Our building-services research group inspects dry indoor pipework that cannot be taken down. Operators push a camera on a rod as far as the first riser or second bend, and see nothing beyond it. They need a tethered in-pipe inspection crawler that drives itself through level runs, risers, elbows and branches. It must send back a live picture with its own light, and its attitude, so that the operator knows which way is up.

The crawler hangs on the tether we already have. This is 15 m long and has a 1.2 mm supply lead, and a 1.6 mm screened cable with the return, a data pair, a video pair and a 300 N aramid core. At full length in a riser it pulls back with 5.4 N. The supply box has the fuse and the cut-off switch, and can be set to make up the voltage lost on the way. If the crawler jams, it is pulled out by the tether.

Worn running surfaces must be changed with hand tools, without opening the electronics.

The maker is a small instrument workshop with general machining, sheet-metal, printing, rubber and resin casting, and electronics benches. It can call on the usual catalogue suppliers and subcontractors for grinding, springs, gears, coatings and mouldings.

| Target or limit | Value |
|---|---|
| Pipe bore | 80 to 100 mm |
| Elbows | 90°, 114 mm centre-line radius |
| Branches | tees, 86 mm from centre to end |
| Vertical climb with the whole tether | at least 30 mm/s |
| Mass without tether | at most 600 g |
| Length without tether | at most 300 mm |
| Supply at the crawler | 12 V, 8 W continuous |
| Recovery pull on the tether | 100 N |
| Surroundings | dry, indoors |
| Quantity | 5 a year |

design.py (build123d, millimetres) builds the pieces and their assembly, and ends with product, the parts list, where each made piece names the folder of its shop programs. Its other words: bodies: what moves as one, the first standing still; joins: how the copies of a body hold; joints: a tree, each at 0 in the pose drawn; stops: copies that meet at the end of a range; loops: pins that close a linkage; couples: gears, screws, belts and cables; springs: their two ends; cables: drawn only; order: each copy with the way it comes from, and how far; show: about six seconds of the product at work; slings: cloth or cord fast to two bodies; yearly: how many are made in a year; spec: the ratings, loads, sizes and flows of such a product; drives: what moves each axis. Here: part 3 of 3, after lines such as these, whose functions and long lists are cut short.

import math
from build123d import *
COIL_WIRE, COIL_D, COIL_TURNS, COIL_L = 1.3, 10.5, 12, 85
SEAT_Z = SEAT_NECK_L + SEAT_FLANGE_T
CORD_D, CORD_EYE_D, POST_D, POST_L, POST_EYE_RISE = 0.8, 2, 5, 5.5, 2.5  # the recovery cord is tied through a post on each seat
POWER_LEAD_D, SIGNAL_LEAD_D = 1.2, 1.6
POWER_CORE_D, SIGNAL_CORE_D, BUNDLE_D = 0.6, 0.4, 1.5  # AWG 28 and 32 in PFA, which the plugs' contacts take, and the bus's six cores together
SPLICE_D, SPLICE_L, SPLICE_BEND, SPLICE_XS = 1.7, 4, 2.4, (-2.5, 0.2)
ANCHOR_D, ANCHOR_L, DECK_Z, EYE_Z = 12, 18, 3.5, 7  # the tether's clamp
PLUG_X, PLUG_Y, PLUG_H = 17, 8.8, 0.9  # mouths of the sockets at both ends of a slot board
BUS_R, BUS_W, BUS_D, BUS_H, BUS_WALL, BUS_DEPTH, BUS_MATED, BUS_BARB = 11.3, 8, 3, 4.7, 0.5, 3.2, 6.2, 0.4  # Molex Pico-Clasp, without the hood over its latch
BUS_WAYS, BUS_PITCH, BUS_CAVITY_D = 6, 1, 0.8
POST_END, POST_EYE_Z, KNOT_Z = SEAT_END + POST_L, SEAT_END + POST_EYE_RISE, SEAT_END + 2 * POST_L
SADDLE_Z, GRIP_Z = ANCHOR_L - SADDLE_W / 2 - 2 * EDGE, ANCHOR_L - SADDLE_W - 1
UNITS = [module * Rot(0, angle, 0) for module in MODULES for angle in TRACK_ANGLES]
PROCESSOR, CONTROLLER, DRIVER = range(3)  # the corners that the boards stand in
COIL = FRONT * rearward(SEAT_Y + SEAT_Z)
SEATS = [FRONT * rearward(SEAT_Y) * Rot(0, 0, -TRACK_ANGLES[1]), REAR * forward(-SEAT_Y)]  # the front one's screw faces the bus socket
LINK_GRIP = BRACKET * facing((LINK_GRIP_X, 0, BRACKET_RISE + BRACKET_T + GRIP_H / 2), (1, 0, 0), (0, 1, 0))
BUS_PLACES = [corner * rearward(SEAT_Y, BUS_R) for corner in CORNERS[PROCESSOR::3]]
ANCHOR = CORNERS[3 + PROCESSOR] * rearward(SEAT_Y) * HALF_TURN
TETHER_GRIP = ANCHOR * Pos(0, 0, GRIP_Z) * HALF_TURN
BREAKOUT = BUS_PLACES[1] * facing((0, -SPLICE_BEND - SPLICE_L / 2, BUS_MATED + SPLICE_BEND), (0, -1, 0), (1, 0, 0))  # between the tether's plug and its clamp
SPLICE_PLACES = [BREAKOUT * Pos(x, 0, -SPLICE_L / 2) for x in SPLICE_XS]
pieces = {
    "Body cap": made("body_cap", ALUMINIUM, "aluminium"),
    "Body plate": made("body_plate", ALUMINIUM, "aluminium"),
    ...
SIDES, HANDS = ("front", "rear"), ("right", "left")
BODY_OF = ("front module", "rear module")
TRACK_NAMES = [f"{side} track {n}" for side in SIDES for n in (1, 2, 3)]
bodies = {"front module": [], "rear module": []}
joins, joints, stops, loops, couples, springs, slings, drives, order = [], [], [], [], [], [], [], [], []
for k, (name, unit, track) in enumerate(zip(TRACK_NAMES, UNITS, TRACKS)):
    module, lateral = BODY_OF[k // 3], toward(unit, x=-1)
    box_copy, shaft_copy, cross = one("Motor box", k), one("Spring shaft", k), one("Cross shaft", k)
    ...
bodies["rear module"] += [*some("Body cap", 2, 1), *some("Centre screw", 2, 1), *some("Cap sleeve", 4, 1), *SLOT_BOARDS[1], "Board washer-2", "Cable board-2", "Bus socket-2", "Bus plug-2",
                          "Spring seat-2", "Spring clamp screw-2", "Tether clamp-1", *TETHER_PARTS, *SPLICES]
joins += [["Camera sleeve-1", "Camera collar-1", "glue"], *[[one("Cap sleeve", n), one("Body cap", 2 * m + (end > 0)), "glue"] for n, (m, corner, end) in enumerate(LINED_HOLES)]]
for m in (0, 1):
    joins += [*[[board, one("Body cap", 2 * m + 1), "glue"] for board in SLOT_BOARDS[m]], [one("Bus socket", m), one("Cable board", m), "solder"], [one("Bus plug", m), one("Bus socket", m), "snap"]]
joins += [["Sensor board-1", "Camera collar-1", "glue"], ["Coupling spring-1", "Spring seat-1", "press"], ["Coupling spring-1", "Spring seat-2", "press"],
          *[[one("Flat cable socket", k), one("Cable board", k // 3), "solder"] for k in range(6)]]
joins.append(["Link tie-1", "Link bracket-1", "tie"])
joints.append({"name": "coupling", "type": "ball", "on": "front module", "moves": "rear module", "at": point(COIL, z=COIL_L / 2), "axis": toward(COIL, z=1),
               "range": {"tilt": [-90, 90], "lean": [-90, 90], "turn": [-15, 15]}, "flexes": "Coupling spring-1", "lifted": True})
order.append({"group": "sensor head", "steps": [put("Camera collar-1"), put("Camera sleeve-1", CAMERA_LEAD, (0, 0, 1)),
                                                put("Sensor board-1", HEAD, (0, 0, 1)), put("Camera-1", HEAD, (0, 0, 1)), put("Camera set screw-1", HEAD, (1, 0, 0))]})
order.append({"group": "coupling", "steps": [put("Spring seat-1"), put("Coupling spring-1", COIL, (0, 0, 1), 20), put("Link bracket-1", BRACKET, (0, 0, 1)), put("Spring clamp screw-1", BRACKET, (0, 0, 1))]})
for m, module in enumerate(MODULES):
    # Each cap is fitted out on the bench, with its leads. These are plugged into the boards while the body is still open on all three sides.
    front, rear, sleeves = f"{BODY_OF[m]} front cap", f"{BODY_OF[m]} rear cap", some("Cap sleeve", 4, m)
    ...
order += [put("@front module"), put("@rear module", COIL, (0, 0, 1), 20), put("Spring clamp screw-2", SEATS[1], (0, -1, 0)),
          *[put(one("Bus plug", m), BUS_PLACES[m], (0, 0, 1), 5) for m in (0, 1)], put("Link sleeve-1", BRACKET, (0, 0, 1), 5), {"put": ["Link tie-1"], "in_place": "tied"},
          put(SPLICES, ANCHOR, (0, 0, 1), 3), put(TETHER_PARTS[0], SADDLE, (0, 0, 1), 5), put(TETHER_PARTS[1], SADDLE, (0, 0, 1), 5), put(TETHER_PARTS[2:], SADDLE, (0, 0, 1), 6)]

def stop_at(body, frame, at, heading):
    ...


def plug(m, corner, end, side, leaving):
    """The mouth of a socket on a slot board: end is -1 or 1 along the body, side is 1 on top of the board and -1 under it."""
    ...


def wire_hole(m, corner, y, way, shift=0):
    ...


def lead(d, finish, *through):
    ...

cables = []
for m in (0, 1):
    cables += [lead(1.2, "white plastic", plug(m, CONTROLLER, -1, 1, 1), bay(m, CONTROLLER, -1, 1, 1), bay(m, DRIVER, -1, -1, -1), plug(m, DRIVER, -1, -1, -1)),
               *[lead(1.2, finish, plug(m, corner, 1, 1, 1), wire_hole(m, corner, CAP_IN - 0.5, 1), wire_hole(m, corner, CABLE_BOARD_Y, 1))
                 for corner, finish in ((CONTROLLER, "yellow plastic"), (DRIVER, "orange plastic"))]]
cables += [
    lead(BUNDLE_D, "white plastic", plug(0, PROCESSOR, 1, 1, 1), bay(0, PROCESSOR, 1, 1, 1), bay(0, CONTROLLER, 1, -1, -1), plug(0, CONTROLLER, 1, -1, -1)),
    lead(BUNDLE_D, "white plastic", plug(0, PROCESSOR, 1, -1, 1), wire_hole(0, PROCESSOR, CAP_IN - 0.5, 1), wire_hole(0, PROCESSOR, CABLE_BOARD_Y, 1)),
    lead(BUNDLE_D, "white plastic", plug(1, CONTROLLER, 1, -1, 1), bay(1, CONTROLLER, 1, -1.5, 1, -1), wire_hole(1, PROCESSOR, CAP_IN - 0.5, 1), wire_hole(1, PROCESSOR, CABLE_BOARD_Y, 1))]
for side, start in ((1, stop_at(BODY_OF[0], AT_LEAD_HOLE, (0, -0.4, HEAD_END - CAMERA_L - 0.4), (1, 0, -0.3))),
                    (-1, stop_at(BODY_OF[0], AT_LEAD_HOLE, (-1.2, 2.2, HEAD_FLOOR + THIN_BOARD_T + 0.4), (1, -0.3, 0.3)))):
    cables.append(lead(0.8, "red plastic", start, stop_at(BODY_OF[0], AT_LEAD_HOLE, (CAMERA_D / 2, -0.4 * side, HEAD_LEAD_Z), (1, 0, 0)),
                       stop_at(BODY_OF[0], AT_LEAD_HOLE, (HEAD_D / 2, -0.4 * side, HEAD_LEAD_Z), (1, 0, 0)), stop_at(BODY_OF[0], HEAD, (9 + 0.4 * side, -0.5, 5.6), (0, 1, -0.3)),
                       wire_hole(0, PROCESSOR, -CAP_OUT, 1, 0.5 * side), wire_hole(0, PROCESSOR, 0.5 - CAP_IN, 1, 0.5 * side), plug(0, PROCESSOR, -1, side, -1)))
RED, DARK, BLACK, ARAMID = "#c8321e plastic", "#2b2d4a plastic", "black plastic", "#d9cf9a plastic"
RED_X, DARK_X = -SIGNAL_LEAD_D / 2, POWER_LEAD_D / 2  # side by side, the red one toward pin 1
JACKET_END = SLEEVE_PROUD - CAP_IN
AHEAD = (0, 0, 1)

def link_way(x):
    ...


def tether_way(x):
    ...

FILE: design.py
def contact(m, pin):
    return stop_at(BODY_OF[m], BUS_PLACES[m], ((pin - (BUS_WAYS - 1) / 2) * BUS_PITCH, 0, BUS_MATED), AHEAD)


def jacket_end(m, x, y):
    return stop_at(BODY_OF[m], (LINK_GRIP, TETHER_GRIP)[m], (x, y, 0), AHEAD)


def spliced(pin, *shares):
    """Along a splice's sleeve, from 0 at the plug's side to 1."""
    return [stop_at(BODY_OF[1], SPLICE_PLACES[pin], (0, 0, share * SPLICE_L), AHEAD) for share in shares]


cables += [lead(POWER_LEAD_D, RED, *link_way(RED_X)), lead(SIGNAL_LEAD_D, DARK, *link_way(DARK_X)),
           lead(BUNDLE_D, "white plastic", wire_hole(1, PROCESSOR, JACKET_END, 1), stop_at(BODY_OF[1], UNITS[4], (0, -PLUG_X - 5, 1.8), (1, 0, 0)), plug(1, CONTROLLER, -1, -1, -1)),
           lead(POWER_LEAD_D, RED, *spliced(0, 0.5, 1), *tether_way(RED_X)), lead(SIGNAL_LEAD_D, DARK, *tether_way(DARK_X))]
# Pins 1 and 2: 12 V and its return.
for pin, (finish, x) in enumerate(((RED, RED_X), (BLACK, DARK_X - 0.45))):
    cables += [lead(POWER_CORE_D, finish, contact(0, pin), jacket_end(0, x, 0)), lead(POWER_CORE_D, finish, contact(1, pin), *spliced(pin, 0, 0.5))]
cables.append(lead(POWER_CORE_D, BLACK, *spliced(1, 0.5, 1), jacket_end(1, DARK_X - 0.45, 0)))
# Pins 3 to 6: RS-485 A and B, video and its return.
for pin, (finish, x, y) in enumerate((("green plastic", 0, 0.4), ("blue plastic", 0, -0.4), ("white plastic", 0.45, 0.2), ("grey plastic", 0.45, -0.2)), start=2):
    cables += [lead(SIGNAL_CORE_D, finish, contact(0, pin), jacket_end(0, DARK_X + x, y)),
               lead(SIGNAL_CORE_D, finish, contact(1, pin), stop_at(BODY_OF[1], BREAKOUT, (pin * 0.5 - 1, SPLICE_D, 0), AHEAD), jacket_end(1, DARK_X + x, y))]
# The aramid core leaves the dark lead ahead of the saddle, goes through the eye and round the clamp, and is knotted to itself: it takes the pull that recovers the robot.
cables.append(lead(0.5, "yellow plastic", *[stop_at(BODY_OF[1], ANCHOR, at, heading) for at, heading in (
    ((-DARK_X, 0.5, GRIP_Z), (0, 0, -1)), ((-0.2, 2.5, EYE_Z - 0.1), (0, 1, -0.1)), ((0.2, ANCHOR_D / 2, EYE_Z), (0.6, 1, -0.1)), ((4.7, 4.7, EYE_Z - 0.5), (1, -1, 0)),
    ((ANCHOR_D / 2 + 0.5, -1, EYE_Z - 0.5), (-0.3, -1, 0)), ((2.2, -2, EYE_Z - 0.5), (-1, 0.3, 0.1)), ((0.3, 0.5, EYE_Z + 1), (-0.4, 1, 0.4)))]))


def cord_loop(m, way):
    """From the knot through the post's eye and round its end; way -1 runs the other way."""
    side = POST_D / 2 + 1
    loop = (((CORD_D, 0, KNOT_Z), (0.5, 0, -1)), ((side, 0, POST_END), (0, 0, -1)), ((0, 0, POST_EYE_Z - 0.5), (-1, 0, 0)), ((-side, 0, POST_END), (0, 0, 1)))
    return [stop_at(BODY_OF[m], SEATS[m], at, way * Vector(heading)) for at, heading in loop][::way]


# That pull goes on to the front module through a braided aramid cord inside the coil, of 600 N, or 300 N as knotted. The cord is taut, with its knots drawn tight,
# when the coil has stretched 2 mm and bears 3.5 N; the link then still has 15 mm of slack, and its tie keeps a snag's pull off the plug. A bend slackens the cord.
cables.append(lead(CORD_D, ARAMID, *cord_loop(0, 1), stop_at(BODY_OF[0], COIL, (0, 0, KNOT_Z - SEAT_Z), (0, -0.3, 1)),
                   stop_at(BODY_OF[1], COIL, (0, 0, COIL_L + SEAT_Z - KNOT_Z), (0, 0.3, 1)), *cord_loop(1, -1)))


NARROWEST = 11.4  # the sliders' stroke in a bore of 80 mm


def crawl(turned_to, front, rear, bend, seconds):
    folds = {f"{name} {side} fold": stroke for name in TRACK_NAMES for side, stroke in zip(SIDES, (front, rear))}
    return {"move": folds | {f"{name} drive": turned_to for name in TRACK_NAMES} | {"coupling.lean": bend, "coupling.tilt": 0, "coupling.turn": 0}, "seconds": seconds, "steady": True}


product = {
    "name": "Tethered in-pipe inspection crawler robot",
    "yearly": 5,
    "pieces": pieces,
    "bodies": bodies,
    "joins": joins,
    "joints": joints,
    "stops": stops,
    "loops": loops,
    "couples": couples,
    "springs": springs,
    "slings": slings,
    "drives": drives,
    "cables": cables,
    "order": order,
    "show": [crawl(240, 9, 0, 0, 1), crawl(480, NARROWEST, NARROWEST, 0, 1), crawl(720, 0, 9, 0, 1), crawl(840, 0, 0, 0, 0.5), crawl(1200, 4, 4, 45, 1.5), crawl(1440, 0, 0, 0, 1)],
    "spec": {"grams": 523, "volts": 12, "watts": 8},  # two modules of 257 g and the spring, without the tether
}
